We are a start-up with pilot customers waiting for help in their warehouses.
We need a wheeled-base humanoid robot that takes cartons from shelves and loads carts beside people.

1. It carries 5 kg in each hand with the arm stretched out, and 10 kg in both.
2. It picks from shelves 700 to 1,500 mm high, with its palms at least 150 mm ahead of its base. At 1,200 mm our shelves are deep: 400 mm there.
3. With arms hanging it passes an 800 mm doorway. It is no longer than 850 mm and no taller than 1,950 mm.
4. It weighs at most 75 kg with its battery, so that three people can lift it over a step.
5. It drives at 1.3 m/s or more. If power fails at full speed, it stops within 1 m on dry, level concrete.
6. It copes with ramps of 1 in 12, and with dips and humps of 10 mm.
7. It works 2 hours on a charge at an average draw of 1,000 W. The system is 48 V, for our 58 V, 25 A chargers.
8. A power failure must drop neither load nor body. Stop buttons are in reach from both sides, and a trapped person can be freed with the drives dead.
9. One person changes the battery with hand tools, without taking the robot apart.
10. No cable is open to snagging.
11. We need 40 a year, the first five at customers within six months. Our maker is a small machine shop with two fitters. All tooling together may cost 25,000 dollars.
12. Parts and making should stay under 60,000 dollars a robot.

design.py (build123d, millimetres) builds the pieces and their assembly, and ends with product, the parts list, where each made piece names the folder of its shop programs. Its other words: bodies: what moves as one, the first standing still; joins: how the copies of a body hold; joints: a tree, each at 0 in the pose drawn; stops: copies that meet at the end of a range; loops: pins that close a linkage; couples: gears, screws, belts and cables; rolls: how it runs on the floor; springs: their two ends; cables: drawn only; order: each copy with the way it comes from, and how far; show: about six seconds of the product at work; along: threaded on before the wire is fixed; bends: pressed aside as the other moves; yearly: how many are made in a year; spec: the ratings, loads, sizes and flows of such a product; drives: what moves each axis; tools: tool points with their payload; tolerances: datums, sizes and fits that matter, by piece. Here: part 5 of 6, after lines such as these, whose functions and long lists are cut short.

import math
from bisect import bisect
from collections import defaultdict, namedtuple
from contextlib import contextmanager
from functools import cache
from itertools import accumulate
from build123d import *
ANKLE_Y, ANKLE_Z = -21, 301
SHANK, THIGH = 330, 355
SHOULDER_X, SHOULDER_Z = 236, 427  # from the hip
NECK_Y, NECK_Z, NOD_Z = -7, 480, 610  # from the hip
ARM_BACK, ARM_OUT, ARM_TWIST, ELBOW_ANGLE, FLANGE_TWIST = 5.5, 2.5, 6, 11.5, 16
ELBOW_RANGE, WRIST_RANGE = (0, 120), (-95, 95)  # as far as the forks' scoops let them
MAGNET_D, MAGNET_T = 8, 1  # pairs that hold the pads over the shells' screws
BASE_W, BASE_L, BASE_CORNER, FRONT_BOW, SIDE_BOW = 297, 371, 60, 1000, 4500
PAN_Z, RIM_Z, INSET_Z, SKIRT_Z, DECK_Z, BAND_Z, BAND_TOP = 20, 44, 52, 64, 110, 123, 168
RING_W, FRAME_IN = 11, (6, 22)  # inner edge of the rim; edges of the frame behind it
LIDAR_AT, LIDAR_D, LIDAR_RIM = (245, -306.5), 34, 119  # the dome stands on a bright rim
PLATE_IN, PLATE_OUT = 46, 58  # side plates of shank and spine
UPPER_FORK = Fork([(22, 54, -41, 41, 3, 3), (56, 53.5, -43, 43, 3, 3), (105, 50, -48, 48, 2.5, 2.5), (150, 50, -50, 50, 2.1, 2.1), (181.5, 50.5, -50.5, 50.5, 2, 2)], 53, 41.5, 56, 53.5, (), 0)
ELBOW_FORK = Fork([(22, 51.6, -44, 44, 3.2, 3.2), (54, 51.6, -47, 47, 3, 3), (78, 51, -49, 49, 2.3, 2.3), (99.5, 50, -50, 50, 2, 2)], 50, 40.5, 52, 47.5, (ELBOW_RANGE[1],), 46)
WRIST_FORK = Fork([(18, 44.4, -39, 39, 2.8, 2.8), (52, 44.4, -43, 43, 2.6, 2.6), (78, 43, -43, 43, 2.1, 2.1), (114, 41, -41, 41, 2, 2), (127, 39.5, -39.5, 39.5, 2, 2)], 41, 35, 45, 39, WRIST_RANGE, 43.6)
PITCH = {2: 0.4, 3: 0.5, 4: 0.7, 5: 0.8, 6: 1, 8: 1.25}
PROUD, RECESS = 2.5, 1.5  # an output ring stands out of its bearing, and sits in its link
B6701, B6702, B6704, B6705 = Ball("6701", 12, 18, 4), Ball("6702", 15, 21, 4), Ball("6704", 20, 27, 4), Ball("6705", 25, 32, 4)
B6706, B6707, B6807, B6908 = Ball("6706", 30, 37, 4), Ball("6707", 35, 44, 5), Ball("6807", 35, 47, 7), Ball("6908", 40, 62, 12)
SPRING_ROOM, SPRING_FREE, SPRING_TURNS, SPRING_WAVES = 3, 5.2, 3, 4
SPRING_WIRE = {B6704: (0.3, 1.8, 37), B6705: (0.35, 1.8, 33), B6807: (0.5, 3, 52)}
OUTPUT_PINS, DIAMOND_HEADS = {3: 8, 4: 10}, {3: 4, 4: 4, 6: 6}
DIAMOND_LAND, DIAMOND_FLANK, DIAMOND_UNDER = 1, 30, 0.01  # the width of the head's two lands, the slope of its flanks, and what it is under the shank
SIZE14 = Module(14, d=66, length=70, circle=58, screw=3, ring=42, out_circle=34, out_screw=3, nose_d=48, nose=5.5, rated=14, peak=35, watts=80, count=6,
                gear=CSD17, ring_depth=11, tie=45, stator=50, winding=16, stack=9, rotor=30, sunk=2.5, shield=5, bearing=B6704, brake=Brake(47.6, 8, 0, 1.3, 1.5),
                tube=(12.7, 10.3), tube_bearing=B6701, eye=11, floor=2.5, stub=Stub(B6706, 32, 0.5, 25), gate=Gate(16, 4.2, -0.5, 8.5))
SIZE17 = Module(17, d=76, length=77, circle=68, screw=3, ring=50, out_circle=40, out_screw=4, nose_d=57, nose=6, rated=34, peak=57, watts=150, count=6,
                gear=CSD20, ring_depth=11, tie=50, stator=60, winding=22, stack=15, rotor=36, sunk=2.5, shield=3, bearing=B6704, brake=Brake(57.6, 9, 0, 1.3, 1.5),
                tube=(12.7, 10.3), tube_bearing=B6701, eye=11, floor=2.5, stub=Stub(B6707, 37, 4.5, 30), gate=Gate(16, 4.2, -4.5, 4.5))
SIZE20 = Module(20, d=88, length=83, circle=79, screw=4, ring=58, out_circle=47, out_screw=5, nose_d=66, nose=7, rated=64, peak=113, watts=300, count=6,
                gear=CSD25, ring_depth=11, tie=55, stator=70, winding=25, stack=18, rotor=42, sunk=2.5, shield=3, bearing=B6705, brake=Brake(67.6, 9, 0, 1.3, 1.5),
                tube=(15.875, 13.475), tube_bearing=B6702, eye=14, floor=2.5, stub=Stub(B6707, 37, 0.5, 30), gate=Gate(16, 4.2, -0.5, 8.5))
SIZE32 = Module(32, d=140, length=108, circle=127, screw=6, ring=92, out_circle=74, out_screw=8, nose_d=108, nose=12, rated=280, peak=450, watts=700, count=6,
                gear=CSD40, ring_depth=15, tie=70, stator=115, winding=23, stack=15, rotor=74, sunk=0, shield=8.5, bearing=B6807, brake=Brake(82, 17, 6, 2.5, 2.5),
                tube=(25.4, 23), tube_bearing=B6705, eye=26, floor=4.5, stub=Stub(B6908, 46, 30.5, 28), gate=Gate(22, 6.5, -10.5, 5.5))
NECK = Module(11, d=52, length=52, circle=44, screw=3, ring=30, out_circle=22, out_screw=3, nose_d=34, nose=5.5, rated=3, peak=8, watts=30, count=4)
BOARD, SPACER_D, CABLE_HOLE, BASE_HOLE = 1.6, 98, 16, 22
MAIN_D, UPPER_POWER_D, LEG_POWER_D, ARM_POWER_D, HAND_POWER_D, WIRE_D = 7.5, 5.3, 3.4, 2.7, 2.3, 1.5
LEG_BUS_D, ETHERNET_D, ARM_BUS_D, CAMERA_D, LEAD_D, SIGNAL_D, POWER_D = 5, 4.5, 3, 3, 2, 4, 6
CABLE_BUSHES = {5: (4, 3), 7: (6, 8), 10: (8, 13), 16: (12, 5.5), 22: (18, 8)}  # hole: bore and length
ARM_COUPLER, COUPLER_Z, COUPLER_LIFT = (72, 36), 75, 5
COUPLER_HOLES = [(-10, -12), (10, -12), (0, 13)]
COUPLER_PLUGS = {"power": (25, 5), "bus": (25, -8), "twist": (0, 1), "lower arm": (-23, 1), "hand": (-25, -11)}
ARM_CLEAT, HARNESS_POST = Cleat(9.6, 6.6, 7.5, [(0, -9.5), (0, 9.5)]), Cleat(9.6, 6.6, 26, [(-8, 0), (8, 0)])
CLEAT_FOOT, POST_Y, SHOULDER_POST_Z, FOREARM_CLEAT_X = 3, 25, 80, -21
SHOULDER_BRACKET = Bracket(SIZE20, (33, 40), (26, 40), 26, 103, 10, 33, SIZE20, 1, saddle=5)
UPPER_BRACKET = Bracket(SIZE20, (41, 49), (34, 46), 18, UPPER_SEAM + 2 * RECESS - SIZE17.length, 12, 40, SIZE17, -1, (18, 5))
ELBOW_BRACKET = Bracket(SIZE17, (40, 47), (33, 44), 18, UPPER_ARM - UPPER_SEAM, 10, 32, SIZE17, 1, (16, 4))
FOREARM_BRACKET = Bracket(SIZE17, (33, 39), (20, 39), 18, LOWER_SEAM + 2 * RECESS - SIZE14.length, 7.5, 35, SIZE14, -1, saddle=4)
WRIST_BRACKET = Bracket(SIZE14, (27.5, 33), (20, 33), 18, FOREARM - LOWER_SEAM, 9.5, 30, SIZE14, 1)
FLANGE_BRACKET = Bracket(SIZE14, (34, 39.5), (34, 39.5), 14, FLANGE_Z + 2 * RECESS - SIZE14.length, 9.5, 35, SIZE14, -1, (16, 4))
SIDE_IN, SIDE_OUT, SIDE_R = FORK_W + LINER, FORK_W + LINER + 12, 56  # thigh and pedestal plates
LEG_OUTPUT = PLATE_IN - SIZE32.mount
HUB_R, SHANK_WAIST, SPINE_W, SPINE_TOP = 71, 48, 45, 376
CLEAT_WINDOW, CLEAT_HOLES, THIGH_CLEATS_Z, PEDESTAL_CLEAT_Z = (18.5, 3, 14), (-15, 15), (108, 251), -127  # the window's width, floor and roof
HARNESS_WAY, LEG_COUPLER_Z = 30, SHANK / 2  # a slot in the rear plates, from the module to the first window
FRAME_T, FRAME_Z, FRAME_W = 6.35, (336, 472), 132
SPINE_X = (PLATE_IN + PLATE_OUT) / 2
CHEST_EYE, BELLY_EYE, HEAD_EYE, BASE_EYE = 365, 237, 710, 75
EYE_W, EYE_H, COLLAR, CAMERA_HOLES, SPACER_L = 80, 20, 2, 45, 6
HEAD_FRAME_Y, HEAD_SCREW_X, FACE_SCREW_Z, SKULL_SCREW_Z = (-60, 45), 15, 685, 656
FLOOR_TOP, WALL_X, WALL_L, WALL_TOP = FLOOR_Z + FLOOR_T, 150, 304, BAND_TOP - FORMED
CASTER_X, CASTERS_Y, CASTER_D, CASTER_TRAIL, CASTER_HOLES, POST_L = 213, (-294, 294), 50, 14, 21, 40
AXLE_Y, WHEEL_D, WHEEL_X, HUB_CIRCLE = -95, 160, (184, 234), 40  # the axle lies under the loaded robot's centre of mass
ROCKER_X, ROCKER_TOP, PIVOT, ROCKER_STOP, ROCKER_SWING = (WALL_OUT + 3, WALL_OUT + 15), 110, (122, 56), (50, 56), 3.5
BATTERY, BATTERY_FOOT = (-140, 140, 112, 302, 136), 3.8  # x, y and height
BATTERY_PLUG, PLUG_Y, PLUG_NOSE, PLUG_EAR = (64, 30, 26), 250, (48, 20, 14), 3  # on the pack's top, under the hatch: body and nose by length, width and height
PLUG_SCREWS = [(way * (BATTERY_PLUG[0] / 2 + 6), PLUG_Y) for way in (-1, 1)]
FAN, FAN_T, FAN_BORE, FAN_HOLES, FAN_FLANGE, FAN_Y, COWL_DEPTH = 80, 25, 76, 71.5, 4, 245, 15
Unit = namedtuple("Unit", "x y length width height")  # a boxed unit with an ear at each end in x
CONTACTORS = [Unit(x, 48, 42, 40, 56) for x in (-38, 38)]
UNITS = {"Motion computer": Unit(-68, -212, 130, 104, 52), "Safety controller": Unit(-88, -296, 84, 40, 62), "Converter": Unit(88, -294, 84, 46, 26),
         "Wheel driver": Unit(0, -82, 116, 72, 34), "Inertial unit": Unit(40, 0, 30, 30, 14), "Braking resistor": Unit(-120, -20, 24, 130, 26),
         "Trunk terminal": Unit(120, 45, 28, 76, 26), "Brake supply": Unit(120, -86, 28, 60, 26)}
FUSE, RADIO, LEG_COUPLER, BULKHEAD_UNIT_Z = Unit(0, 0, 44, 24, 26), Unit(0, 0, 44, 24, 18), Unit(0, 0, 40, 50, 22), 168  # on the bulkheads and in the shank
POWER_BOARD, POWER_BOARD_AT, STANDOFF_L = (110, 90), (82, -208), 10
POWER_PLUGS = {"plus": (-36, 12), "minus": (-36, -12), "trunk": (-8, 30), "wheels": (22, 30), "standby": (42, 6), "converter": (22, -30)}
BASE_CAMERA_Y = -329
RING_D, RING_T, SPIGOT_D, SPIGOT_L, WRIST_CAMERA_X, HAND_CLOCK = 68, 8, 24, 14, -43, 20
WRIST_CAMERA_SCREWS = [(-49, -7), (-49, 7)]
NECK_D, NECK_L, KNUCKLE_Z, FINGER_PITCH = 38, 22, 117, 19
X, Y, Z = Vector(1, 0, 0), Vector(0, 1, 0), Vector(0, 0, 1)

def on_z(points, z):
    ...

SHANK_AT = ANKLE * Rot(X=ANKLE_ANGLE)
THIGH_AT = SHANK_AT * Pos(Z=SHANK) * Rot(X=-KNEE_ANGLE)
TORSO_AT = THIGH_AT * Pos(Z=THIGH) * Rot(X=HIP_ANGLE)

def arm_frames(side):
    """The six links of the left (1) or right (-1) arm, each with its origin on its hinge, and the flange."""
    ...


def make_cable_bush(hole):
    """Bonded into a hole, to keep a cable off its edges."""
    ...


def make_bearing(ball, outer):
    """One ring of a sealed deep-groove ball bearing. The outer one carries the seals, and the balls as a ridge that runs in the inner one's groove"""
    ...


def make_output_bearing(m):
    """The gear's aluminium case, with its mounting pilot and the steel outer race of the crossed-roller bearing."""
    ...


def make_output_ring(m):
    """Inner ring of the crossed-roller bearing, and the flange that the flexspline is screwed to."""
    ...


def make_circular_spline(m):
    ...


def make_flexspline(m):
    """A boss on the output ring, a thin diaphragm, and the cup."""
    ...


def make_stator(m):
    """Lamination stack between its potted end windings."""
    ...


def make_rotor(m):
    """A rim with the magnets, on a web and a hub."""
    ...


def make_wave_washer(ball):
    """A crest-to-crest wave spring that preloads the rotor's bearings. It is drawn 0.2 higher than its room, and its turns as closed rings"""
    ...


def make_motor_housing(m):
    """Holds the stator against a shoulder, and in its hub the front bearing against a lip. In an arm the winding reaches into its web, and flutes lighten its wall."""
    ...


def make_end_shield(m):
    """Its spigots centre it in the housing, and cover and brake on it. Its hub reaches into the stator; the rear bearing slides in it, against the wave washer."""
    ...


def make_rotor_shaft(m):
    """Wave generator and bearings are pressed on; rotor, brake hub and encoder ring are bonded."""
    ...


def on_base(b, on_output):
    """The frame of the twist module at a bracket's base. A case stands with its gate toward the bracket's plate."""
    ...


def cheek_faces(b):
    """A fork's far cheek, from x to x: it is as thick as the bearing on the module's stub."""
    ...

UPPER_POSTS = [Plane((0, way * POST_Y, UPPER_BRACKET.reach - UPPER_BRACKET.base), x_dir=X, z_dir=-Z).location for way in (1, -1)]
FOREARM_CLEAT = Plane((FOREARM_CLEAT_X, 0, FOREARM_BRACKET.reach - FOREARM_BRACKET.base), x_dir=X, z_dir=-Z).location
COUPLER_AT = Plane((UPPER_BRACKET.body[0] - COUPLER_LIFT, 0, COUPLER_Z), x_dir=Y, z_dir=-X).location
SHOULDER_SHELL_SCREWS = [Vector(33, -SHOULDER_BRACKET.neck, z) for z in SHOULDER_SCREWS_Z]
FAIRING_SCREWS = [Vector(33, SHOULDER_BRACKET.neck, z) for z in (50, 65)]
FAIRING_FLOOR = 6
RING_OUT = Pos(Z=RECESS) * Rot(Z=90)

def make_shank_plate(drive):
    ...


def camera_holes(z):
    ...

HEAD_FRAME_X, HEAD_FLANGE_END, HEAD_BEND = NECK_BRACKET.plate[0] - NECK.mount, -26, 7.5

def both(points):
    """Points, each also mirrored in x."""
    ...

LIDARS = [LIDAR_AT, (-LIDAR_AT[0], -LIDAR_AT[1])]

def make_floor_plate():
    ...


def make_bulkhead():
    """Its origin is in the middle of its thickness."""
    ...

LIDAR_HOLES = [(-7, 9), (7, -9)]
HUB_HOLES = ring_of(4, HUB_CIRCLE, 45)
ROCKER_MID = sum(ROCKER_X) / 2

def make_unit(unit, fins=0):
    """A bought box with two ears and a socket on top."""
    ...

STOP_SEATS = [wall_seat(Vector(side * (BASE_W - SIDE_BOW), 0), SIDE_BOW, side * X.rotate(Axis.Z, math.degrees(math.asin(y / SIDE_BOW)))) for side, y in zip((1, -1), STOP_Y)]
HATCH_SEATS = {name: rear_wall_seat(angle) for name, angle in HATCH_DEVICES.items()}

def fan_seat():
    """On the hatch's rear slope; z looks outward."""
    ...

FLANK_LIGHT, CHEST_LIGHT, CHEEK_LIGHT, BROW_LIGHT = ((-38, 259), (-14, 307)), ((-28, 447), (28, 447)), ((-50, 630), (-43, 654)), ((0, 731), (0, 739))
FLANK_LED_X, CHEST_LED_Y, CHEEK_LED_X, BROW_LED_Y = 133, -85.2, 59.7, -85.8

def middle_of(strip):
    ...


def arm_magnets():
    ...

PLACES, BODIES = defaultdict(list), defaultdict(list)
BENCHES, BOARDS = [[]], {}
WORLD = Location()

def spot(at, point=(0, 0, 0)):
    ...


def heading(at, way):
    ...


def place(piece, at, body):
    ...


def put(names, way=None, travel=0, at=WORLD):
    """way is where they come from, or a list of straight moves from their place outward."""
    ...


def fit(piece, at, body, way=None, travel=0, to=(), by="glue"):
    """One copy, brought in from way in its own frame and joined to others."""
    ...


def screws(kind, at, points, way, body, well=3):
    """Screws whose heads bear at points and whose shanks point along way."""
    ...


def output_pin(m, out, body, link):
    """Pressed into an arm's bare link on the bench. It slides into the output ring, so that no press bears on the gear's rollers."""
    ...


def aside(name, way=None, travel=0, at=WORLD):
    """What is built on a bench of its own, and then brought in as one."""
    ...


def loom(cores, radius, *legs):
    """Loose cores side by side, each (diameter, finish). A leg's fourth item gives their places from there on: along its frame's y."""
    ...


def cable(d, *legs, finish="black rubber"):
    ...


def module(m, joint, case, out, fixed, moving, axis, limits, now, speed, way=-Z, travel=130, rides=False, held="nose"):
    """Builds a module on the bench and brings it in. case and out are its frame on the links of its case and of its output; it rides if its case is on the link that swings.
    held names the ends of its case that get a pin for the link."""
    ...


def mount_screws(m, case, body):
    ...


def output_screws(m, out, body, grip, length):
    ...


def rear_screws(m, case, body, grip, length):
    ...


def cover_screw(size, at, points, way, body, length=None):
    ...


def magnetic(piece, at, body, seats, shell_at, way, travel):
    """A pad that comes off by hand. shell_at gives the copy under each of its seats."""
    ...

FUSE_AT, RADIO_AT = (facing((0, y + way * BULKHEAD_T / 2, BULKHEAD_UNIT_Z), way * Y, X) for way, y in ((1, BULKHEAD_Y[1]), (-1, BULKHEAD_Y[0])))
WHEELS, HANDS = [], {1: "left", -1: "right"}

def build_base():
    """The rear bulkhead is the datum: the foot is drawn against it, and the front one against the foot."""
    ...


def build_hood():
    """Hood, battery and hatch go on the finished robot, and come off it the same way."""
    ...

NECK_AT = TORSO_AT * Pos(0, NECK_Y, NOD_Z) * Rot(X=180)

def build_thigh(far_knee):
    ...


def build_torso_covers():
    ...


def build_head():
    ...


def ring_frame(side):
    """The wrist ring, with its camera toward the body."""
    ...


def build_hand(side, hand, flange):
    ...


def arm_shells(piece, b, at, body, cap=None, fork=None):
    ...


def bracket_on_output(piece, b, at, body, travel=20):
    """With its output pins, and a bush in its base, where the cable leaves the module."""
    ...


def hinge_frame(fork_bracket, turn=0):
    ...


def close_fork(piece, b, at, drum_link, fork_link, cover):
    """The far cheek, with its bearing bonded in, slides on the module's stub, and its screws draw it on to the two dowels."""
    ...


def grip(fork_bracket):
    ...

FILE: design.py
def arm_cleat(piece, cleat, at, body):
    fit(piece, at, body, Z, 10)
    screws("Cap screw M3x8", at, on_z(cleat.holes, CLEAT_FOOT), -Z, body)


def build_arm(side, hand):
    (shoulder, upper, *_), roll = arm_frames(side), hinge_frame(UPPER_BRACKET, -90)
    links = [f"{hand} {link}" for link in ("shoulder", "upper arm", "elbow", "forearm", "wrist", "wrist body", "hand")]
    bracket_on_output("Shoulder bracket", SHOULDER_BRACKET, shoulder, links[0], 40)
    output_screws(SIZE20, shoulder * on_base(SHOULDER_BRACKET, True), links[0], SHOULDER_BRACKET.base - RECESS, 16)
    cover = module(SIZE20, hand + " shoulder roll", shoulder * roll, upper * hinge_frame(UPPER_BRACKET), links[0], links[1], Z, (-10, 150), ARM_OUT, 120)
    mount_screws(SIZE20, shoulder * roll, links[0])
    fit("Shoulder fairing", shoulder, links[0], Y, 130)
    screws("Tapping screw 2.9x13", shoulder, [point - Y * FAIRING_FLOOR for point in FAIRING_SCREWS], Y, links[0], 60)
    fit("Shoulder shell", shoulder, links[0], -Y, 130)
    cover_screw(3, shoulder, SHOULDER_SHELL_SCREWS, -Y, links[0])
    with aside(hand + " arm", X, 130, upper):
        build_lower_arm(side, hand, links)
    output_screws(SIZE20, upper * hinge_frame(UPPER_BRACKET), links[1], grip(UPPER_BRACKET), 16)
    close_fork("Upper arm far cheek", UPPER_BRACKET, upper, *links[:2], cover)
    shells = arm_shells("Upper arm", UPPER_BRACKET, upper, links[1], "Shoulder cap", UPPER_FORK)
    magnetic("Arm pad", upper, links[1], arm_magnets(), lambda point: shells[point.X < 0], -Y, 30)


def build_lower_arm(side, hand, links):
    """All from the upper arm's bracket to the fingers."""
    _, upper, elbow, fore, wrist, body, flange = arm_frames(side)
    bend, bend_out = fore * hinge_frame(ELBOW_BRACKET, -90), elbow * hinge_frame(ELBOW_BRACKET)
    flex, flex_out = wrist * hinge_frame(FLANGE_BRACKET, -90), body * hinge_frame(FLANGE_BRACKET)
    twist, twist_out = upper * on_base(UPPER_BRACKET, False), elbow * on_base(ELBOW_BRACKET, True)
    bracket = fit("Upper arm bracket", upper, links[1])
    output_pin(SIZE20, upper * hinge_frame(UPPER_BRACKET), links[1], bracket)
    module(SIZE17, hand + " arm twist", twist, twist_out, links[1], links[2], side * Z, (-160, 160), ARM_TWIST, 150, Z, 20, held="rear")
    rear_screws(SIZE17, twist, links[1], UPPER_BRACKET.base - RECESS, 16)
    board = upper * COUPLER_AT
    put([place("Coupler spacer", board * Pos(u, v, -COUPLER_LIFT), links[1]) for u, v in COUPLER_HOLES], Z, 10, board)
    fit("Arm coupler", board, links[1], Z, 10)
    screws("Cap screw M3x12", board, on_z(COUPLER_HOLES, BOARD), -Z, links[1])
    for post in UPPER_POSTS:
        arm_cleat("Harness post", HARNESS_POST, upper * post, links[1])

    bracket_on_output("Elbow bracket", ELBOW_BRACKET, elbow, links[2])
    output_screws(SIZE17, twist_out, links[2], ELBOW_BRACKET.base - RECESS, 16)
    turn, turn_out = fore * on_base(FOREARM_BRACKET, False), wrist * on_base(WRIST_BRACKET, True)
    with aside(links[3], -X, 110, fore):
        fit("Forearm bracket", fore, links[3])
        module(SIZE14, hand + " forearm twist", turn, turn_out, links[3], links[4], side * Z, (-160, 160), 0, 180, Z, 20, held="rear")
        rear_screws(SIZE14, turn, links[3], FOREARM_BRACKET.base - RECESS, 12)
        arm_cleat("Arm cleat", ARM_CLEAT, fore * FOREARM_CLEAT, links[3])
        cover = module(SIZE17, hand + " elbow", bend, bend_out, links[3], links[2], -Z, ELBOW_RANGE, ELBOW_ANGLE, 150, rides=True)
        mount_screws(SIZE17, bend, links[3])
        arm_shells("Forearm", FOREARM_BRACKET, fore, links[3])
    output_screws(SIZE17, bend_out, links[2], grip(ELBOW_BRACKET), 12)
    close_fork("Elbow far cheek", ELBOW_BRACKET, elbow, links[3], links[2], cover)
    arm_shells("Elbow", ELBOW_BRACKET, elbow, links[2], "Elbow cap", ELBOW_FORK)

    bracket_on_output("Wrist bracket", WRIST_BRACKET, wrist, links[4])
    output_screws(SIZE14, turn_out, links[4], WRIST_BRACKET.base - RECESS, 14)
    cover = module(SIZE14, hand + " wrist bend", flex, flex_out, links[4], links[5], -Z, WRIST_RANGE, 0, 180)
    mount_screws(SIZE14, flex, links[4])
    arm_shells("Wrist", WRIST_BRACKET, wrist, links[4])

    last = body * on_base(FLANGE_BRACKET, False)
    with aside(links[5], X, 100, body):
        bracket = fit("Flange bracket", body, links[5])
        output_pin(SIZE14, flex_out, links[5], bracket)
        module(SIZE14, hand + " flange twist", last, ring_frame(side) * RING_OUT, links[5], links[6], side * Z, (-170, 170), -FLANGE_TWIST, 180, Z, 20, held="rear")
        rear_screws(SIZE14, last, links[5], FLANGE_BRACKET.base - RECESS, 14)
    output_screws(SIZE14, flex_out, links[5], grip(FLANGE_BRACKET), 10)
    close_fork("Wrist far cheek", FLANGE_BRACKET, body, *links[4:6], cover)
    arm_shells("Wrist body", FLANGE_BRACKET, body, links[5], "Wrist cap", WRIST_FORK)
    build_hand(side, hand, flange)


build_thigh(build_base())
build_torso_covers()
build_head()
build_arm(1, "left")
build_arm(-1, "right")
build_hood()


# ================================================================ cables
RED, BLUE, GREEN, SOOT, AMBER, YELLOW = "red rubber", "blue rubber", "green rubber", "black rubber", "orange rubber", "yellow rubber"
# Cores of the leg's harness and of an arm's, and their places in it.
LEG_CORES = [(UPPER_POWER_D, RED), (UPPER_POWER_D, SOOT), (LEG_BUS_D, GREEN), (ETHERNET_D, BLUE), (HAND_POWER_D, AMBER), (HAND_POWER_D, SOOT), (WIRE_D, YELLOW), (LEG_POWER_D, RED), (LEG_POWER_D, SOOT)]
LEG_BEND = 19
ARM_CORES, ARM_BEND, WIRE_BEND = [(ARM_POWER_D, RED), (ARM_POWER_D, SOOT), (ARM_BUS_D, GREEN), (CAMERA_D, BLUE)], 11, 5
LEG_PLACES, ARM_PLACES = ([(u * pitch, v * pitch) for v in (-1, 1) for u in (-1, 1)] for pitch in (2.8, 1.55))
LEG_PLACES += [(7, -3.1), (7, 3.1), (-7, 3.1), (-7.3, 0), (7.3, 0)]
WIRE_PITCH, RAMP, GATE_WAY = 1.55, (3.2, 9.8), 3.4  # a harness slants through a stub between these radii, after it has passed the gate at this height
POWER_ASIDE, ASIDE_FROM = [(4.5, 1.55), (4, 0)], 22  # an arm's power pair lies beside the other two cables over the shoulder roll's socket: its places there and in the stub, and the radius where that starts


def drive_wires(m):
    """A drive's lead: a wire for each power contact of its plug, a twisted CAN pair of 0.14 mm2, and the release line."""
    return [(WIRE_D, finish) for finish in [RED] * m.ways + [SOOT] * m.ways + [GREEN, YELLOW]]


def in_a_row(m, level=0):
    count = 2 * m.ways + 2
    return [((k - (count - 1) / 2) * WIRE_PITCH, level) for k in range(count)]


def to_socket(joint, *outside):
    """The last leg of a drive's lead, which has come in by the gate, or by the stub."""
    m, case, body = BOARDS[joint]
    return body, case, [*outside, (m.socket[0] - 3, 0, m.board_z - BOARD - 1.5)]


def plug(name, x=0, y=0):
    """On a unit's lid."""
    unit = name if isinstance(name, Unit) else UNITS[name]
    return unit.x + x, unit.y + y, FLOOR_TOP + unit.height - 4 * (abs(x) > 9 or abs(y) > 5)


def board_plug(name, x=0):
    return POWER_BOARD_AT[0] + POWER_PLUGS[name][0] + x, POWER_BOARD_AT[1] + POWER_PLUGS[name][1], FLOOR_TOP + STANDOFF_L + BOARD


def over(point, z):
    return *point[:2], z


def base_cable(d, *corners, finish=SOOT):
    cable(d, ("base", WORLD, corners), finish=finish)


def jumper(d, start, end, z, *via, finish=SOOT):
    """Up from one plug, along at height z, and down to another."""
    base_cable(d, start, over(start, z), *[over(point, z) for point in via], over(end, z), end, finish=finish)


def tail(plane, more=0):
    """Behind a panel device."""
    return tuple(plane.origin - plane.z_dir * (34 + more))


def wire_power():
    """The battery's leads have the slack to lay its plug aside."""
    (first, second), terminal, top = CONTACTORS, lambda x, y: plug("Trunk terminal", x, y), FLOOR_TOP + BATTERY[4]
    fuse, pole = lambda x: spot(FUSE_AT, (x, FUSE.width / 2, 12)), lambda x, z=top + 14: (x, PLUG_Y - BATTERY_PLUG[1] / 2, z)
    lid = spot(FUSE_AT, (16, -6, FUSE.height - 4))
    base_cable(MAIN_D, pole(16), (16, 214, top + 14), (70, 180, top + 22), (16, 146, lid[2]), lid, finish=RED)
    base_cable(MAIN_D, fuse(-15), over(fuse(-15), 128), over(plug(first, -14), 128), plug(first, -14), finish=RED)
    jumper(MAIN_D, plug(first, 14), plug(second, -14), 108, finish=RED)
    jumper(MAIN_D, plug(second, 14), terminal(0, 10), 108, finish=RED)
    base_cable(MAIN_D, pole(-16), (-16, 214, top + 14), (-42, 180, top + 18), (-42, 123, top + 18), (-42, 123, 107), (-42, 74, 107), (20, 72, 118), (60, 40, 124), over(terminal(0, 0), 124), terminal(0, 0))
    for name, finish, x, z in (("plus", RED, -7, 84), ("minus", SOOT, 7, 92)):
        jumper(UPPER_POWER_D, terminal(x, -32), board_plug(name), z, (114 + x / 2, -150), (96, -200), finish=finish)
    for x, finish in ((-2.5, RED), (2.5, SOOT)):
        jumper(LEG_POWER_D, board_plug("trunk", x), terminal(2 * x, -24), 101, (114 + x, -150 - x), finish=finish)
    jumper(POWER_D, board_plug("wheels"), plug("Wheel driver", 6, -20), 76, (46, -156))
    base_cable(SIGNAL_D, fuse(0), over(fuse(0), 142), (0, 60, 142), (58, -140, 142), over(board_plug("standby"), 142), board_plug("standby"), finish=RED)
    jumper(SIGNAL_D, board_plug("converter"), plug("Converter", 6), 78)
    jumper(SIGNAL_D, plug("Wheel driver", -6, 26), plug("Braking resistor", 0, 30), 72, (-60, 10))
    for side, hand in HANDS.items():
        driver = plug("Wheel driver", side * 6, 12)
        cable(POWER_D, ("base", WORLD, [driver, over(driver, 82), (side * 60, AXLE_Y + 9, 78), (side * 130, AXLE_Y, WHEEL_D / 2), (side * (WALL_X - 6), AXLE_Y, WHEEL_D / 2)]),
              (hand + " rocker", WORLD, [(side * ROCKER_MID, AXLE_Y, WHEEL_D / 2), (side * (ROCKER_X[1] + 12), AXLE_Y, WHEEL_D / 2)]))
    for name, d, x in (("Main switch", SIGNAL_D, 10), ("Charging socket", POWER_D, 22)):  # with a loop, to lift the hatch by
        behind = tail(HATCH_SEATS[name], 24)
        base_cable(d, tail(HATCH_SEATS[name]), behind, (behind[0], 240, 232), (x, PLUG_Y, 232), (x, PLUG_Y, top + BATTERY_PLUG[2]))
    jumper(SIGNAL_D, board_plug("standby", 5), plug("Brake supply", 10, -20), 72, (120, -160), (120, -128), finish=RED)
    hub = [fan_seat().from_local_coords((FAN / 2 + out, 0, -COWL_DEPTH - FAN_T / 2)) for out in (0, 30)]
    base_cable(LEAD_D, *map(tuple, hub), (70, 180, 260), (56, 150, 200), (56, 118, 178), (56, 108, 148), (56, 40, 148), (70, 10, 126), (131, 4, 126), over(terminal(11, -16), 126), terminal(11, -16))

def wire_controls():
    computer, safety = (lambda x, y, name=name: plug(name, x, y) for name in ("Motion computer", "Safety controller"))
    jumper(SIGNAL_D, plug("Converter", 0, 12), computer(8, -44), 92)
    jumper(SIGNAL_D, plug("Converter", -6), safety(36, 0), 100)
    jumper(SIGNAL_D, computer(-8, -44), safety(20, 12), 102)
    jumper(SIGNAL_D, computer(8, 44), plug("Wheel driver", -6, -30), 90)
    jumper(SIGNAL_D, computer(8, 34), plug("Inertial unit"), 98, (-10, -140), (20, -100))
    jumper(SIGNAL_D, safety(12, 12), plug("Wheel driver", -6, -8), 122, (-66, -230), (-54, -140))
    jumper(SIGNAL_D, safety(20, -12), plug("Brake supply", -10, -20), 96, (30, -250), (108, -170))
    for x, unit in zip((4, -4), CONTACTORS):
        jumper(SIGNAL_D, safety(x, 12), plug(unit, 0, -14), 130 + x + 2, (-58, -140))
    for source, y, z in ((plug("Converter", 12, 14), -16, 110), (safety(28, 12), -10, 115), (computer(8, -10), -22, 106)):
        jumper(SIGNAL_D, source, plug("Trunk terminal", -11, y), z, (106, -170), (106, -120))
    base_cable(SIGNAL_D, spot(RADIO_AT, (0, 0, RADIO.height)), (0, -190, BULKHEAD_UNIT_Z), (-40, -190, 150), over(computer(8, 22), 110), computer(8, 22))
    base_cable(SIGNAL_D, (0, BASE_CAMERA_Y, BASE_EYE), (0, -270, BASE_EYE), (0, -246, 97), over(computer(8, -30), 97), computer(8, -30))
    base_cable(ARM_BUS_D, (-60, RING_W - BASE_L + 2, INSET_Z - 0.6), (-60, -348, 56), (-60, -332, 62), (-60, -332, 100), over(safety(28, -12), 100), safety(28, -12))
    left, right = STOP_SEATS
    base_cable(SIGNAL_D, tail(right), tail(right, 30), (-132, -226, 192), (-132, -240, 150), over(safety(-36, 12), 130), safety(-36, 12))
    ways = [(left, [(170, 204, 200), (130, 204, 200), (56, 160, 180), (44, 116, 176), (44, 108, 152)], (-20, 12))]
    for name, x, z, socket in (("Reset button", -49, 141, (-28, 12)), ("Brake release", -53.2, 146, (-28, 2)), ("Joint selector", -57.4, 151, (-36, 2))):  # with a loop, to lift the hatch by
        ways.append((HATCH_SEATS[name], [(x - 10, 250, 236), (x, 170, 230), (x, 118, 178), (x, 108, z)], socket))
    for plane, way, socket in ways:
        x, level = way[-1][0], way[-1][2]
        base_cable(SIGNAL_D, tail(plane), tail(plane, 24), *way, (x, 60, level), (min(x, -46), -140, level), over(safety(*socket), level), safety(*socket))
    (x, y), (u, v) = LIDARS
    for z, end, level in ((92, computer(-8, -30), 108), (98, safety(36, -12), 113)):  # the point cloud, and the protective field's outputs
        base_cable(SIGNAL_D, (x - LIDAR_D / 2, y, z), (200, y, z), (176, -330, z), (140, -330, z), (110, -318, level), over(end, level), end)
    for z, end, level in ((99, computer(-8, 10), 139), (105, safety(-12, 12), 145)):
        base_cable(SIGNAL_D, (u + LIDAR_D / 2, v, z), (-190, v - 8, z + 5), (-188, 150, z + 6), (-184, 61, level - 8), (-138, 61, level - 8), (-134, -60, level - 12), (-114, -104, level - 12), (-114, -160, level - 12), over(end, level - 12), end)


def wire_leg():
    """The harness lies loose from each cleat to the next coupler, which gives it 400 mm to twist in. It is in two lengths, with plugs that pass tubes and gates one by one."""
    m, outside, inside, start = SIZE32, SIDE_OUT + sum(CLEAT_WINDOW[1:]) / 2, -PLATE_IN + 9, plug("Trunk terminal", 0, 26)
    ends, wall = [LEG_COUPLER_Z + way * LEG_COUPLER.width / 2 for way in (-1, 1)], -SPINE_X
    supply, release = plug("Brake supply", 0, 20), LEG_CORES.index((WIRE_D, YELLOW))  # the release line comes straight from its own supply
    for k, (core, spot_in) in enumerate(zip(LEG_CORES, LEG_PLACES)):
        first = ("base", WORLD, [supply, over(supply, 144), (outside, ANKLE_Y - 7, 144)]) if k == release else ("base", WORLD, [start, over(start, 144), (outside, ANKLE_Y, 144)], [spot_in])
        loom([core], LEG_BEND, first, ("base", WORLD, [(outside, ANKLE_Y, 168), (outside, ANKLE_Y, ANKLE_Z), (LEG_OUTPUT, ANKLE_Y, ANKLE_Z)], [spot_in]),
             ("shank", SHANK_AT, [(-26, 0, 0), (wall, 0, 0), (wall, 0, 94), (inside, 0, 124), (inside, 0, ends[0])], [spot_in]))
    loom(LEG_CORES[:-2], LEG_BEND, ("shank", SHANK_AT, [(inside, 0, ends[1]), (inside, 0, SHANK - 124), (wall, 0, SHANK - 94), (wall, 0, SHANK), (-26, 0, SHANK)], LEG_PLACES),
         ("thigh", THIGH_AT, [(LEG_OUTPUT, 0, 0), (outside, 0, 0), (outside, 0, THIGH), (LEG_OUTPUT, 0, THIGH)], LEG_PLACES),
         ("torso", TORSO_AT, [(-26, 0, 0), (wall, 0, 0), (wall, 0, 100), (-12, 0, 140), (-12, JUNCTION_Y, 190), (-12, JUNCTION_Y, BELLY_EYE - 17)], LEG_PLACES))
    level = LEG_OUTPUT - m.length + m.gate.high - 2.5
    for joint, body, at, corners in (("ankle", "shank", SHANK_AT, [(-28, 0, ends[0]), (-28, 0, 120), (level, 0, 88)]), ("knee", "shank", SHANK_AT, [(-28, 0, ends[1]), (-28, 0, SHANK - 120), (level, 0, SHANK - 88)]),
                                     ("hip", "torso", TORSO_AT, [(12, JUNCTION_Y, BELLY_EYE - 17), (12, JUNCTION_Y, 190), (12, 0, 140), (level, 0, 90)])):
        loom(drive_wires(m), 9, (body, at, corners, in_a_row(m)), to_socket(joint, (-40, 0, level - LEG_OUTPUT)))


JUNCTION_Y, JUNCTION_TOP = SPINE_W - 11, BELLY_EYE + 17


def gate_x(b):
    """Where the harness passes the gate of the module in a fork."""
    return b.plate[0] + RECESS - b.hinge.length + b.hinge.gate.low + GATE_WAY


def service_loop(b, drum, fork, lift, turn):
    """From a hinge module's gate, slanting through its stub, and round a loose spiral outside the far cheek, which opens and closes as the joint turns.
    drum and fork are each (body, frame). Gives its legs, as far as the cheek's window; turn is the spiral's hand."""
    plane, reach = cheek_faces(b)[1] - lift, ARM_BEND + math.hypot(RAMP[1], ARM_BEND)
    onward = Vector(heading(drum[1].inverse() * fork[1], Z))
    first, last = 90 + math.degrees(math.atan2(ARM_BEND, RAMP[1])), math.degrees(math.acos(ARM_BEND / (reach + ARM_BEND)))
    wrap = (turn * math.degrees(math.atan2(onward.Y, -onward.Z)) + last - first) % 360
    point, way, corners = Vector(plane, 0, -RAMP[1]), -Z, []
    for radius, angle, steps in ((ARM_BEND, first, 2), (reach, wrap, 4), (ARM_BEND, -last, 1)):
        run = radius * math.tan(math.radians(abs(angle) / steps / 2))
        for _ in range(steps):
            corners.append((*(point + way * run), radius))
            point, way = point + (way + (after := way.rotate(Axis.X, turn * angle / steps))) * run, after
    return (*drum, [(gate_x(b), 0, RAMP[0]), (plane, 0, -RAMP[0]), *corners[:4]]), (fork[0], drum[1], corners[4:])


def backward(*legs):
    return [(body, at, corners[::-1]) for body, at, corners in legs[::-1]]


def coupler_plug(name):
    return tuple((COUPLER_AT * Pos(*COUPLER_PLUGS[name], BOARD)).position)


def wire_arm(side, hand):
    """Two lengths, which meet at the upper arm's coupler, and the camera's cable in one. Below the coupler each drive has a fused pair of its own;
    the CAN pair and the release line are looped on from plug to plug."""
    *frames, _ = arm_frames(side)
    shoulder, upper, elbow, fore, wrist, body = [(f"{hand} {link}", at) for link, at in zip(("shoulder", "upper arm", "elbow", "forearm", "wrist", "wrist body"), frames)]
    ring, torso, joint = (hand + " hand", ring_frame(side)), ("torso", TORSO_AT), lambda name: f"{hand} {name}"
    over_board = lambda m, r: [(-r, 0, m.board_z - BOARD - 8)]
    (*power, bus, camera), (*drive_pair, can, release) = ARM_CORES, drive_wires(SIZE14)
    beside = 2.5 * WIRE_PITCH

    # From the chest through pitch and roll, with the roll drive's lead on either side.
    stub, x, cheek = FRAME_W + PROUD + SIZE20.stub_z, gate_x(UPPER_BRACKET), cheek_faces(UPPER_BRACKET)[1]
    chest = lambda places: (*torso, [(side * 28, JUNCTION_Y, JUNCTION_TOP), (side * 28, JUNCTION_Y, 300), (side * 24, 0, 380), (side * 24, 0, SHOULDER_Z), (side * (stub + 12), 0, SHOULDER_Z)], places)
    pitch = lambda places: (*shoulder, [(0, 0, SHOULDER_BRACKET.reach - 4), (0, 0, 62), (x, 0, 62)], places)
    roll = [*service_loop(UPPER_BRACKET, shoulder, upper, 3.2, 1), (*upper, [(cheek - 3.2, 0, 44), (cheek + 2, 0, 57), (-30, 0, 66)])]
    level = UPPER_BRACKET.reach - UPPER_BRACKET.base - HARNESS_POST.stand
    post, (face, _, z) = [(-14, POST_Y, level), (8, POST_Y, level)], coupler_plug("bus")
    (*_, ramp), *beyond = roll
    flat, slanting = ([(-u, v), (u, v)] for u, v in POWER_ASIDE)
    over_socket = [(*shoulder, [(x, 0, ASIDE_FROM), (x, 0, RAMP[1])], flat), (*shoulder, ramp[:1], slanting), (*shoulder, ramp[1:], ARM_PLACES)]
    loom(power, ARM_BEND, chest(ARM_PLACES), pitch(ARM_PLACES), *over_socket, *beyond, (*upper, [*post, coupler_plug("power")]))
    loom([bus], ARM_BEND, chest(ARM_PLACES[2:]), pitch(ARM_PLACES[2:]), *roll, (*upper, [*post, (face - 6, POST_Y, z), coupler_plug("bus")]))
    columns = [(way * beside, k * WIRE_PITCH) for way in (-1, 1) for k in (-1, 0, 1)]
    loom(drive_wires(SIZE20), ARM_BEND, chest(columns), pitch(columns), to_socket(joint("shoulder roll"), (-30, 0, SIZE20.gate.low + GATE_WAY - SIZE20.length)))
    y = JUNCTION_Y - side * 7
    loom(drive_wires(SIZE20), 9, (*torso, [(side * 28, y, JUNCTION_TOP), (side * 28, y, 300), (side * 38, -side * 11, 380), (side * 38, -side * 11, SHOULDER_Z)], [(v, u) for u, v in in_a_row(SIZE20)]),
         to_socket(joint("shoulder pitch"), (-11, 0, SIZE20.stub_z - 1)))

    # From the coupler through arm twist and elbow: two cables, a row of wires over and under them, and the looped ones at their sides.
    z = coupler_plug("twist")[2]
    loom(drive_wires(SIZE17), WIRE_BEND, (*upper, [coupler_plug("twist"), (7, 0, z), (7, 0, 94)], in_a_row(SIZE17)), to_socket(joint("arm twist"), *over_board(SIZE17, 11)))
    cheek, (under, above), sides = cheek_faces(ELBOW_BRACKET)[1], (in_a_row(SIZE14, way * 2.4) for way in (-1, 1)), [(-beside, 0), (beside, 0)]

    def to_elbow(socket, places):
        _, y, z = start = coupler_plug(socket)
        return [(*upper, [start, (face - 7, y, z), (7, -POST_Y, level), (-24, -POST_Y, level), (-24, 0, 82), (0, 0, 82)], places), *arm_twist(places)]

    arm_twist = lambda places: [(*upper, [(0, 0, 116)], places), (*elbow, [(0, 0, ELBOW_BRACKET.reach - 4), (0, 0, 74), (-30, 0, 66), (cheek + 4, 0, 50), (cheek - 1.5, 0, 37)], places),
                                *backward(*service_loop(ELBOW_BRACKET, fore, elbow, 3.3, -1))]
    level_below = FOREARM_BRACKET.reach - FOREARM_BRACKET.base - ARM_CLEAT.stand
    forearm = lambda places: (*fore, [(gate_x(ELBOW_BRACKET), 0, level_below), (0, 0, level_below)], places)
    loom([*drive_pair, can, release], ARM_BEND, *to_elbow("lower arm", under[:2] + sides), to_socket(joint("elbow")))
    loom(drive_pair, ARM_BEND, *to_elbow("lower arm", under[2:]), forearm(under[2:]), to_socket(joint("forearm twist"), *over_board(SIZE14, 4)))
    gate = (-26, 0, SIZE17.gate.low + GATE_WAY - SIZE17.length)
    loom([can, release], ARM_BEND, (*backward(to_socket(joint("elbow"), gate))[0], sides), forearm(sides), to_socket(joint("forearm twist"), *over_board(SIZE14, 4)))

    # On through forearm twist and wrist, where all lie flat in the service loop.
    wrist_x, wrist_cheek = gate_x(FLANGE_BRACKET), cheek_faces(FLANGE_BRACKET)[1]
    twist = lambda places: [(*fore, [(0, 0, 80)], places), (*wrist, [(0, 0, WRIST_BRACKET.reach + 4), (0, 0, 38), (-ARM_BEND, 0, 38.4)], places)]
    bend = lambda places: [(*wrist, [(wrist_x + ARM_BEND + 2, 0, 38.8), (wrist_x, 0, 39.5)], places), *service_loop(FLANGE_BRACKET, wrist, body, 1.8, 1)]
    to_forearm = lambda socket, places: [*to_elbow(socket, places), forearm(places)]
    wrist_socket, across = [(wrist_x, 0, 28), (wrist_x + 3, 0, -SIZE14.socket[0] + 3)], [(wrist_cheek - 1.8, 0, 45)]
    flange = [(*body, [*across, (10, 0, 45)]), to_socket(joint("flange twist"), *over_board(SIZE14, 10))]
    outside = [(way * (beside + WIRE_PITCH), 0) for way in (-1, 1)]
    loom(drive_pair, ARM_BEND, *to_forearm("lower arm", above[1:3]), *twist(above[1:3]), (*wrist, [(wrist_x, 0, 39.5), *wrist_socket]))
    loom(drive_pair, ARM_BEND, *to_forearm("lower arm", above[::3]), *twist(above[::3]), *bend(outside), *flange)
    loom([can, release], WIRE_BEND, (*backward(to_socket(joint("forearm twist"), *over_board(SIZE14, 0), *over_board(SIZE14, 10)))[0], sides), *twist(sides), (*wrist, [(wrist_x, 0, 39.5), *wrist_socket]))
    loom([can, release], WIRE_BEND, (*wrist, [wrist_socket[1], (wrist_x, 0, -SIZE14.socket[0] + 3)], sides), *service_loop(FLANGE_BRACKET, wrist, body, 1.8, 1), *flange)
    onward = lambda places, last: [*twist(places), *bend(places), (*body, [*across, (0, 0, 45), (0, 0, 72)]), (*ring, last, [(0, 0)])]
    lane = [(-WIRE_PITCH, 0)]  # the two cables come from opposite sides of the coupler, and so lie side by side
    loom([bus], ARM_BEND, *to_forearm("hand", lane), *onward(lane, [(3.4, 0, -14), (3.4, 0, 0), (0, 0, 14), (0, 0, RING_T + NECK_L)]))
    loom([camera], ARM_BEND, (*torso, [(side * 29, SPINE_W + FRAME_T, SHOULDER_Z), (side * 29, 2, SHOULDER_Z + side * 1.5)]), (*torso, [(side * (stub + 12), 0, SHOULDER_Z)], ARM_PLACES[3:]),
         pitch(ARM_PLACES[3:]), *roll, (*upper, [(0, 0, 68)]), *arm_twist(lane), forearm(lane), *onward(lane, [(0.4, 0, -14), (0.4, 0, 3.9, 9), (-26, 0, 3.9)]))


def wire_torso():
    def run(d, *corners):
        cable(d, ("torso", TORSO_AT, corners))

    outlet = lambda x, y=0: [(x, JUNCTION_Y + y, JUNCTION_TOP), (x, JUNCTION_Y + y, JUNCTION_TOP + 26)]
    port = lambda x, z: [(x, 24, z), (x, SPINE_W + FRAME_T, z)]
    front = -SPINE_W - FRAME_T - SPACER_L
    run(SIGNAL_D, *outlet(8), *port(8, 396))
    run(SIGNAL_D, (0, front, BELLY_EYE), (0, -20, BELLY_EYE), *port(-8, 396))
    run(SIGNAL_D, (0, front - 12, CHEST_EYE + 12.5), (0, front - 12, 396), *port(0, 396))
    run(LEAD_D, (0, CHEST_LED_Y + 8.6, CHEST_LIGHT[0][1]), (0, -56, CHEST_LIGHT[0][1]), (-14, -52, 410), (-14, -30, 400), *outlet(-14)[::-1])
    for side in (1, -1):
        y, z = middle_of(FLANK_LIGHT)
        run(LEAD_D, (side * (FLANK_LED_X - 8.6), y, z), (side * 90, y, z), (side * 70, 0, 296), (side * 18, 0, 296), *outlet(side * 18)[::-1])
    run(ARM_BUS_D, *outlet(13), (13, NECK_Y, 380), (13, NECK_Y, NECK_Z - NECK.length))
    # The head's cables rise inside the sleeve, behind the pitch actuator, and have a loop above it for the nod.
    up_the_neck = lambda x, y: [("torso", TORSO_AT, [(x, NECK_Y - y, 414), (x, NECK_Y - y, NECK_Z - 20)]), ("neck", NECK_AT, [(x, y, NOD_Z - NECK_Z - 2), (x, y, 94), (-29, 3 * y, 50)])]
    torso, neck = (lambda *corners: ("torso", TORSO_AT, corners)), (lambda *corners: ("neck", NECK_AT, corners))
    cable(ARM_BUS_D, torso(*outlet(-10), (-10, 0, 370)), *up_the_neck(-1, 2.5), neck((-33, 8, 14), (HEAD_FRAME_X - NECK.length, 8, 14)))
    cable(CAMERA_D, torso(*port(-4, 404)[::-1]), *up_the_neck(2, 0), neck((-29, 0, -26)), ("head", TORSO_AT, [(-22, 16, 670), (-44, -10, 700), (-48, -70, HEAD_EYE), (-33, -70, HEAD_EYE)]))
    tee, (y, z) = (-10, -24, NOD_Z + 62), middle_of(CHEEK_LIGHT)
    cable(LEAD_D, torso(*outlet(2), (6, 14, 370), (6, 4, 396)), *up_the_neck(-1, -2.5), neck((-29, -7, -26)), ("head", TORSO_AT, [(-16, 12, 660), tee]))
    for corners in ([(CHEEK_LED_X - 8.6, y, z), (40, y, z), (0, y + 4, z)], [(8.6 - CHEEK_LED_X, y, z), (-30, y, z)], [(0, BROW_LED_Y + 8.6, middle_of(BROW_LIGHT)[1]), (0, -40, 735)]):
        cable(LEAD_D, ("head", TORSO_AT, [*corners, tee]))


wire_power()
wire_controls()
wire_leg()
wire_torso()
wire_arm(1, "left")
wire_arm(-1, "right")


# ================================================================ the parts list
WHITE, GREY, DARK, BLACK, ORANGE = "#ececec paint", "#5a5d60 paint", "#434345 paint", "#151515 paint", "#f03a1c paint"
PIECES = {}


def made(material, finish, *names):
    for name in names:
        PIECES[name] = {"folder": name.lower().replace(" ", "_"), "material": material, "finish": finish}


def bought(name, what, finish, material, grams, threads=()):
    PIECES[name] = {"bought": what, "finish": finish, "material": material, "grams": grams, **({"threads": list(threads)} if threads else {})}


def threads(points, way, size, depth, male=False, pitch=None):
    return [{"male": male, "d": size, "pitch": pitch or PITCH[size], "from": list(point), "to": list(point + way * depth)} for point in points]


def handed(*names):
    return [f"{name} {hand}" for name in names for hand in ("left", "right")]


def halves(*names):
    return [f"{name} shell {half}" for name in names for half in ("drive side", "far side")]


# Grams of output bearing, circular spline, output ring, flexspline, wave generator, stator, rotor, brake and its disc.
for m, grams, holding in ((SIZE14, (88, 90, 100, 16, 36, 70, 23, 60, 8), 0.3), (SIZE17, (111, 130, 147, 23, 58, 158, 47, 110, 12), 0.6),
                          (SIZE20, (140, 171, 195, 35, 98, 256, 68, 145, 16), 1), (SIZE32, (500, 625, 677, 88, 325, 570, 170, 490, 55), 3.5)):
    n = m.size
    gear, motor = f"hollow strain wave reducer, ultra-flat cup type, size {m.gear.size}, {m.gear.ratio}:1, {m.gear.average} N m average, {m.gear.peak} N m peak, with crossed-roller output bearing", f"frameless servo motor {m.stator} x {m.stack}, 48 V {m.watts} W"
    brake, encoder = f"spring-applied brake {m.brake.d:.0f} x {m.brake.thickness} mm, 48 V, held open at 24 V, {holding} N m", f"dual absolute magnetic encoder {m.stator - 2} mm, 19 bit, 5 V"
    bought(f"Output bearing {n}", gear, "aluminium", "aluminium 7075-T6", grams[0], threads(on_z(m.mount_holes, m.mount), -Z, m.screw, m.mount - m.spline_z - 0.5))
    bought(f"Circular spline {n}", gear, "blackened steel", "ductile iron", grams[1], threads(on_z(m.tie_holes, m.case_z), Z, m.screw, m.spline_z - m.case_z))
    bought(f"Output ring {n}", gear, "steel", "bearing steel 100Cr6", grams[2], threads(on_z(m.out_holes, 0), -Z, m.out_screw, m.ring_depth - 0.8))
    bought(f"Flexspline {n}", gear, "steel", "alloy steel 42CrMo4", grams[3])
    bought(f"Wave generator {n}", gear, "steel", "bearing steel 100Cr6", grams[4])
    bought(f"Output seal {n}", f"lip seal {m.ring} x {m.ring + 4} x 3", "black rubber", "rubber NBR", 2)
    bought(f"Stator {n}", motor, "copper", "electrical steel M270-35A", grams[5])
    bought(f"Rotor {n}", motor, "nickel", "steel", grams[6])
    bought(f"Brake {n}", brake, "zinc steel", "steel", grams[7])
    bought(f"Brake disc {n}", brake, "dark grey plastic", "steel", grams[8])
    bought(f"Encoder head {n}", encoder, "black plastic", "PBT-GF30", m.stator // 7)
    bought(f"Motor encoder ring {n}", encoder, "nickel", "steel", 4)
    bought(f"Output encoder ring {n}", encoder, "nickel", "steel", 4)
    made("aluminium 6061-T6", "black anodised aluminium", f"Motor housing {n}", f"End shield {n}", f"Rear cover {n}")
    made("aluminium 6061-T6", "aluminium", f"Cable tube {n}")
    made("alloy steel 42CrMo4", "blackened steel", f"Rotor shaft {n}")
    made("FR4", "green", f"Drive board {n}")
for ball, grams in ((B6701, 3), (B6702, 3.6), (B6704, 6), (B6705, 7), (B6706, 8), (B6707, 15), (B6807, 27), (B6908, 110)):
    for part, share in (("inner", 0.4), ("outer", 0.6)):
        bought(f"Bearing {ball.name} {part}", f"ball bearing {ball.name}-2RS, {ball.bore} x {ball.outer} x {ball.width}", "steel", "bearing steel 100Cr6", round(grams * share, 1))
for ball, (t, width, newtons) in SPRING_WIRE.items():
    bought(f"Wave washer {ball.name}", f"crest-to-crest wave spring for a {ball.outer} mm bore, {SPRING_TURNS} turns of {SPRING_WAVES} waves, wire {t} x {width}, free height {SPRING_FREE}, {newtons} N at {SPRING_ROOM}",
           "steel", "spring steel", round(SPRING_TURNS * math.pi * (ball.outer - width) * t * width / 127, 1))
    PIECES[f"Wave washer {ball.name}"]["flexible"] = True

# Cap screws are of class 12.9, and all screws in metal are set with thread locker; their names don't say so
for name in PLACES:
    kind, _, size = name.partition(" screw ")
    if size:
        PIECES[name] = {"bought": {"Cap": "ISO4762", "Button": "ISO7380", "Countersunk": "ISO10642", "Tapping": "TAPPING"}[kind] + " " + size}
    elif name.startswith("Dowel"):
        PIECES[name] = {"bought": name.replace("Dowel", "ISO2338")}
for d, length, grams in ((3, 8, 0.4), (3, 12, 0.6), (4, 10, 0.8), (4, 12, 1), (6, 16, 2.9)):
    bought(f"Diamond pin {d}x{length}", f"diamond dowel pin {d} m6 x {length}, hardened and ground, relieved head {d - DIAMOND_UNDER:g} x {DIAMOND_HEADS[d]}", "steel", "bearing steel 100Cr6", grams)

made("aluminium 7075-T6", "anodised aluminium", "Shank drive plate", "Shank rear plate", "Spine drive plate", "Spine rear plate", "Thigh drive plate", "Thigh far plate", "Pedestal drive plate",
     "Pedestal far plate", "Output spacer", *(f"{link} bracket" for link in ("Shoulder", "Upper arm", "Elbow", "Forearm", "Flange", "Neck")),
     *(f"{link} far cheek" for link in ("Upper arm", "Elbow", "Wrist")))
made("aluminium 6061-T6", "anodised aluminium", "Thigh bridge", "Chest frame", "Spine tie", "Shoulder plate", "Neck plate", *handed("Rocker"))
made("aluminium 6061-T6", "aluminium", "Side wall", "Bulkhead", "Spring perch")
made("spring steel", "blackened steel", "Rocker spring")
made("alloy steel 42CrMo4", "blackened steel", "Wrist bracket")  # quenched and tempered to 1,000 MPa, as its step would tire in aluminium
made("aluminium 6061-T6", "#f03a1c anodised aluminium", "Wrist ring")
made("aluminium 5052-H32", "aluminium", "Floor plate", "Bumper frame", "Caster bridge", "Camera foot", "Head frame")
made("FR4", "green", "Power board", "Arm coupler")
made("ABS", "#ececec plastic", "Skirt", "Hood", "Hatch")
made("ABS", "#f03a1c plastic", "Deck")
made("ABS", "#151515 plastic", "Belly pan", "Band")
made("acrylic", "#0c0c10 plastic", "Camera window")
made("silicone", "#55585b rubber", "Neck sleeve")
made("resin", WHITE, *(f"{link} shell {face}" for link in ("Shank", "Knee", "Thigh", "Tongue") for face in ("front", "rear")), "Knee cheek",
     "Belly shell", "Chest shell", "Back shell lower", "Back shell upper", "Back hump", "Chest plate", "Belly plate", "Face", "Skull", "Shoulder shell",
     *halves("Upper arm", "Elbow", "Forearm", "Wrist", "Wrist body"), "Shoulder cap", "Elbow cap", "Wrist cap")
made("resin", GREY, "Shoulder yoke", "Shoulder fairing", "Knee pad", "Arm pad")
made("resin", DARK, *handed("Thigh pad", "Ear panel"), "Chest band", "Belly surround", "Fascia")
made("resin", BLACK, *handed("Knee liner", "Hip guard"), "Hip liner", "Ankle liner", "Visor")
made("resin", ORANGE, "Trough liner front", "Trough liner rear", "Chest trim", *handed("Ear trim"))
made("resin", "#8e9092 paint", "Ankle cheek", "Knee cap", "Camera bezel")
made("resin", "white plastic", *handed("Flank light", "Cheek light"), "Chest light", "Brow light", *handed("Hood rib", "Hatch cheek"), "Fan cowl")

HAND = "five-finger robot hand with six linear servo motors, 24 V 2 A, 540 g"
for names, finish, material, grams in ((["Hand neck"], "aluminium", "aluminium 6061-T6", 45), (handed("Palm"), "#2c2c2e paint", "aluminium 6061-T6", 380), (handed("Hand plate"), "#ececec plastic", "ABS", 22),
                                       (["Thumb base"], "#2c2c2e paint", "aluminium 6061-T6", 8), (["Phalanx"], "#dcdcdc paint", "aluminium 6061-T6", 7), (["Finger end"], "#dcdcdc paint", "aluminium 6061-T6", 4),
                                       (["Finger rod"], "steel", "steel", 2), (["Phalanx pad"], "#2c2c2e rubber", "silicone", 1), (["Fingertip"], "#2c2c2e rubber", "silicone", 3)):
    for name in names:
        bought(name, HAND, finish, material, grams)
ACTUATOR, HUB, CASTER, LIDAR = "servo actuator 52 mm, 100:1 strain wave gear, 24 V 30 W, with spring-applied brake that holds 1.5 N m at the output", "hub servo motor 160 mm, 48 V 250 W, with encoder and spring-applied brake of 6 N m", "swivel caster 50 mm, 60 kg", "dome lidar, 24 V 6 W"
bought("Neck actuator", ACTUATOR, "black anodised aluminium", "aluminium 6061-T6", 230, threads(on_z(NECK.mount_holes, NECK.mount), -Z, 3, 8))
bought("Neck actuator output", ACTUATOR, "steel", "steel", 50, threads(on_z(NECK.out_holes, 0), -Z, 3, 8))
bought("Hub motor stator", HUB, "aluminium", "steel", 1150, threads(on_z(HUB_HOLES, 0), Z, 6, 14))
bought("Hub motor wheel", HUB, "black rubber", "aluminium A380", 1150)
bought("Caster plate", CASTER, "zinc steel", "steel", 90)
bought("Caster fork", CASTER, "zinc steel", "steel", 85)
bought("Caster wheel", CASTER, "grey plastic", "PA6", 50)
bought("Rocker bush", "flanged bronze bush 16 x 20 x 20", "bronze", "bronze", 25)
bought("Rocker pivot", "shoulder screw ISO 7379 16 x 20 M12", "blackened steel", "alloy steel 42CrMo4", 83, threads([Vector()], -Z, 12, 18.4, male=True, pitch=1.75))
bought("Battery", "lithium battery pack 48 V 42 Ah with management, protection and thermistor", "#23457a plastic", "aluminium 5052-H32", 10500, threads(on_z(PLUG_SCREWS, FLOOR_TOP + BATTERY[4]), -Z, 4, 9))
bought("Battery plug", "keyed touch-proof battery plug 58 V 120 A, with charging poles 25 A and signal contacts", "orange plastic", "PA6", 90)
bought("Fan", f"axial fan {FAN} x {FAN_T}, 24 V 2 W, 60 m3/h", "black plastic", "PBT-GF30", 75)
bought("Spring washer", "washer ISO 7093 6.4 x 18 x 1.6", "zinc steel", "steel", 2.8)
for name, what, finish, grams in (("Motion computer", "fanless motion computer 24 V 25 W, CAN with 120 ohm terminator, and Ethernet", "black anodised aluminium", 620),
                                  ("Safety controller", "two-channel safety controller 24 V 3 W, with contactor monitoring, safety edge input, CAN and delayed relay outputs 10 A", "yellow plastic", 200),
                                  ("Converter", "DC-DC converter 48 V to 24 V 300 W", "aluminium", 220),
                                  ("Wheel driver", "two-axis servo driver 48 V 2 x 15 A with brake chopper and two-channel safe torque off", "black anodised aluminium", 300),
                                  ("Contactor", "DC contactor 48 V 150 A with precharge and mirror contact, coil 24 V", "black plastic", 190), ("Main fuse", "fuse holder with fuses 58 V 100 A and 15 A", "black plastic", 60),
                                  ("Inertial unit", "inertial measurement unit 24 V 0.5 W, CAN", "red plastic", 20), ("Braking resistor", "braking resistor 5 ohm 100 W", "aluminium", 130),
                                  ("Trunk terminal", "terminal block 100 A with data couplers and three separately fused rails: 48 V 63 A, switched 24 V 10 A, permanent 24 V 5 A", "grey plastic", 90),
                                  ("Leg coupler", "harness coupler with keyed sockets, 48 V 63 A, 24 V 10 A and release line, and two drive outlets fused at 20 A", "grey plastic", 45),
                                  ("Brake supply", "brake release supply with enable input, 48 V limited to 1 A", "aluminium", 60), ("Radio", "Wi-Fi bridge 24 V 3 W with built-in antennas, Ethernet", "black plastic", 30)):
    bought(name, what, finish, "aluminium 6061-T6" if "aluminium" in finish else "PA6", grams)
bought("Vision computer", "vision computer 24 V 25 W with cooler and fan", "black anodised aluminium", "aluminium 6061-T6", 330)
bought("Junction block", "distribution block with keyed sockets and fuses, 48 V 20 A for the hip, 2 x 20 A for the arms and 4 x 10 A for the shoulders; switched 24 V 2 x 3 A and 4 A; permanent 24 V 3 A", "grey plastic", "PA6", 80, threads(on_z(camera_holes(0), 0), Z, 3, 8))
bought("Arm cleat", "nylon snap-shut harness cleat 10 x 7, two M3 holes", "black plastic", "PA6", 1)
bought("Harness post", "nylon snap-shut standoff cleat 10 x 7 x 26, two M3 holes", "black plastic", "PA6", 2)
bought("Coupler spacer", f"spacer 6 x 3.2 x {COUPLER_LIFT}", "white plastic", "PA6", 0.1)
bought("Depth camera", "stereo depth camera 90 x 25 x 25, USB 5 V 2 W", "aluminium", "aluminium 6061-T6", 72, threads(on_z(camera_holes(0), 0), Z, 3, 7))
bought("Head camera", "stereo depth camera 66 x 22 x 22, USB 5 V 2 W", "aluminium", "aluminium 6061-T6", 45, threads(on_z(both([(HEAD_SCREW_X, 0)]), 0), Z, 3, 7))
bought("Wrist camera", "short-range depth camera 44 x 24 x 17, USB 5 V 1.5 W", "#55585b plastic", "aluminium 6061-T6", 30, threads(on_z([(x - WRIST_CAMERA_X, y) for x, y in WRIST_CAMERA_SCREWS], 0), Z, 3, 6))
bought("Lidar", LIDAR, "aluminium", "aluminium 6061-T6", 90, threads(on_z(LIDAR_HOLES, 0), Z, 3, 8))
bought("Lidar dome", LIDAR, "#1c56a8 plastic", "PC", 25)
for name, what, finish in (("Stop button", "emergency stop button 22 mm, two NC contacts, 24 V", "#e8321e plastic"), ("Main switch", "key switch 22 mm, 48 V, for the battery's enable line", "black plastic"),
                           ("Charging socket", "charging socket 22 mm, 58 V 25 A", "black plastic"), ("Reset button", "push button 22 mm, 24 V, for reset and start", "blue plastic"),
                           ("Brake release", "hold-to-run push button 22 mm, two NO contacts, 24 V, for releasing a brake", "yellow plastic"),
                           ("Joint selector", "coded rotary switch 22 mm, 24 V, 20 positions: off, 17 joints and 2 wheels", "black plastic")):
    bought(name, what, finish, "PA6", 45, threads([Vector()], -Z, 22, 14, male=True, pitch=1))
bought("Panel nut", "panel nut M22 x 1", "black plastic", "PA6", 3, threads([Vector()], Z, 22, 4, pitch=1))
bought("Backing washer", "washer 22.5 x 36 x 1.5", "zinc steel", "steel", 7)
bought(f"Deck post {POST_L}", f"hexagon standoff M4 x {POST_L}", "aluminium", "aluminium 6061-T6", 5, threads([Vector()], Z, 4, POST_L))
bought("Bumper rim", "safety edge 12 x 18 with clip-on foot and end resistor, 1.5 mm to switch and 6 mm overtravel, 24 V, 2.5 m", "#f03a1c rubber", "rubber EPDM", 245)
bought("Skirt inset", "self-adhesive foam wedge 15 x 12, 2.5 m", "#2c2c2e rubber", "foam", 55)
bought("Cable cleat", "nylon harness cleat 18 x 11, two M3 holes", "black plastic", "PA6", 2)
for hole, (bore, length) in CABLE_BUSHES.items():
    bought(f"Cable bush {hole}", f"nylon cable bush {bore} x {hole} x {length}", "white plastic", "PA6", round(hole / 40, 1))
bought("Rubber washer", "rubber washer 4.3 x 9 x 1", "black rubber", "rubber EPDM", 0.1)
bought("Board standoff", "hexagon standoff M3 x 10", "brass", "brass C360", 2, threads([Vector()], Z, 3, STANDOFF_L))
bought("Camera spacer", "spacer 7 x 3.2 x 6", "aluminium", "aluminium 6061-T6", 0.5)
bought("LED", "white LED 5 mm with resistor and leads, 24 V", "clear", "PC", 1)
PIECES.update({"Insert M4": {"bought": "INSERT M4x6"}, "Pivot nut": {"bought": "ISO4035 M12"}, "Magnet": {"bought": f"MAGNET {MAGNET_D}x{MAGNET_T}"}})


def at_places(name, piece):
    return [at * piece for at in PLACES[name]]


if __name__ == "__main__":
    assembly = Compound(children=[
        *at_places("Floor plate", make_floor_plate()),  # Floor plate
        *at_places("Bulkhead", make_bulkhead()),  # Bulkhead
        *at_places("Wheel driver", make_unit(UNITS["Wheel driver"], fins=6)),  # Wheel driver
        *at_places("Contactor", make_unit(CONTACTORS[0])),  # Contactor
        *at_places("Main fuse", make_unit(FUSE)),  # Main fuse
        *at_places("Radio", make_unit(RADIO)),  # Radio
        *at_places("Brake supply", make_unit(UNITS["Brake supply"])),  # Brake supply
        *at_places("Leg coupler", make_unit(LEG_COUPLER)),  # Leg coupler
        *at_places("Inertial unit", make_unit(UNITS["Inertial unit"])),  # Inertial unit
        *at_places("Braking resistor", make_unit(UNITS["Braking resistor"])),  # Braking resistor
        *at_places("Trunk terminal", make_unit(UNITS["Trunk terminal"])),  # Trunk terminal
        *at_places("Shank drive plate", make_shank_plate(drive=True)),  # Shank drive plate
        *at_places("Motor housing 32", make_motor_housing(SIZE32)),  # Motor housing 32
        *at_places("Stator 32", make_stator(SIZE32)),  # Stator 32
        *at_places("Rotor shaft 32", make_rotor_shaft(SIZE32)),  # Rotor shaft 32
        *at_places("Rotor 32", make_rotor(SIZE32)),  # Rotor 32
        *at_places("Bearing 6807 inner", make_bearing(B6807, outer=False)),  # Bearing 6807 inner
        *at_places("Bearing 6807 outer", make_bearing(B6807, outer=True)),  # Bearing 6807 outer
        *at_places("Bearing 6705 inner", make_bearing(B6705, outer=False)),  # Bearing 6705 inner
        *at_places("Bearing 6705 outer", make_bearing(B6705, outer=True)),  # Bearing 6705 outer
        *at_places("Wave washer 6807", make_wave_washer(B6807)),  # Wave washer 6807
        *at_places("End shield 32", make_end_shield(SIZE32)),  # End shield 32
        *at_places("Cable bush 7", make_cable_bush(7)),  # Cable bush 7
        *at_places("Output bearing 32", make_output_bearing(SIZE32)),  # Output bearing 32
        *at_places("Circular spline 32", make_circular_spline(SIZE32)),  # Circular spline 32
        *at_places("Output ring 32", make_output_ring(SIZE32)),  # Output ring 32
        *at_places("Flexspline 32", make_flexspline(SIZE32)),  # Flexspline 32
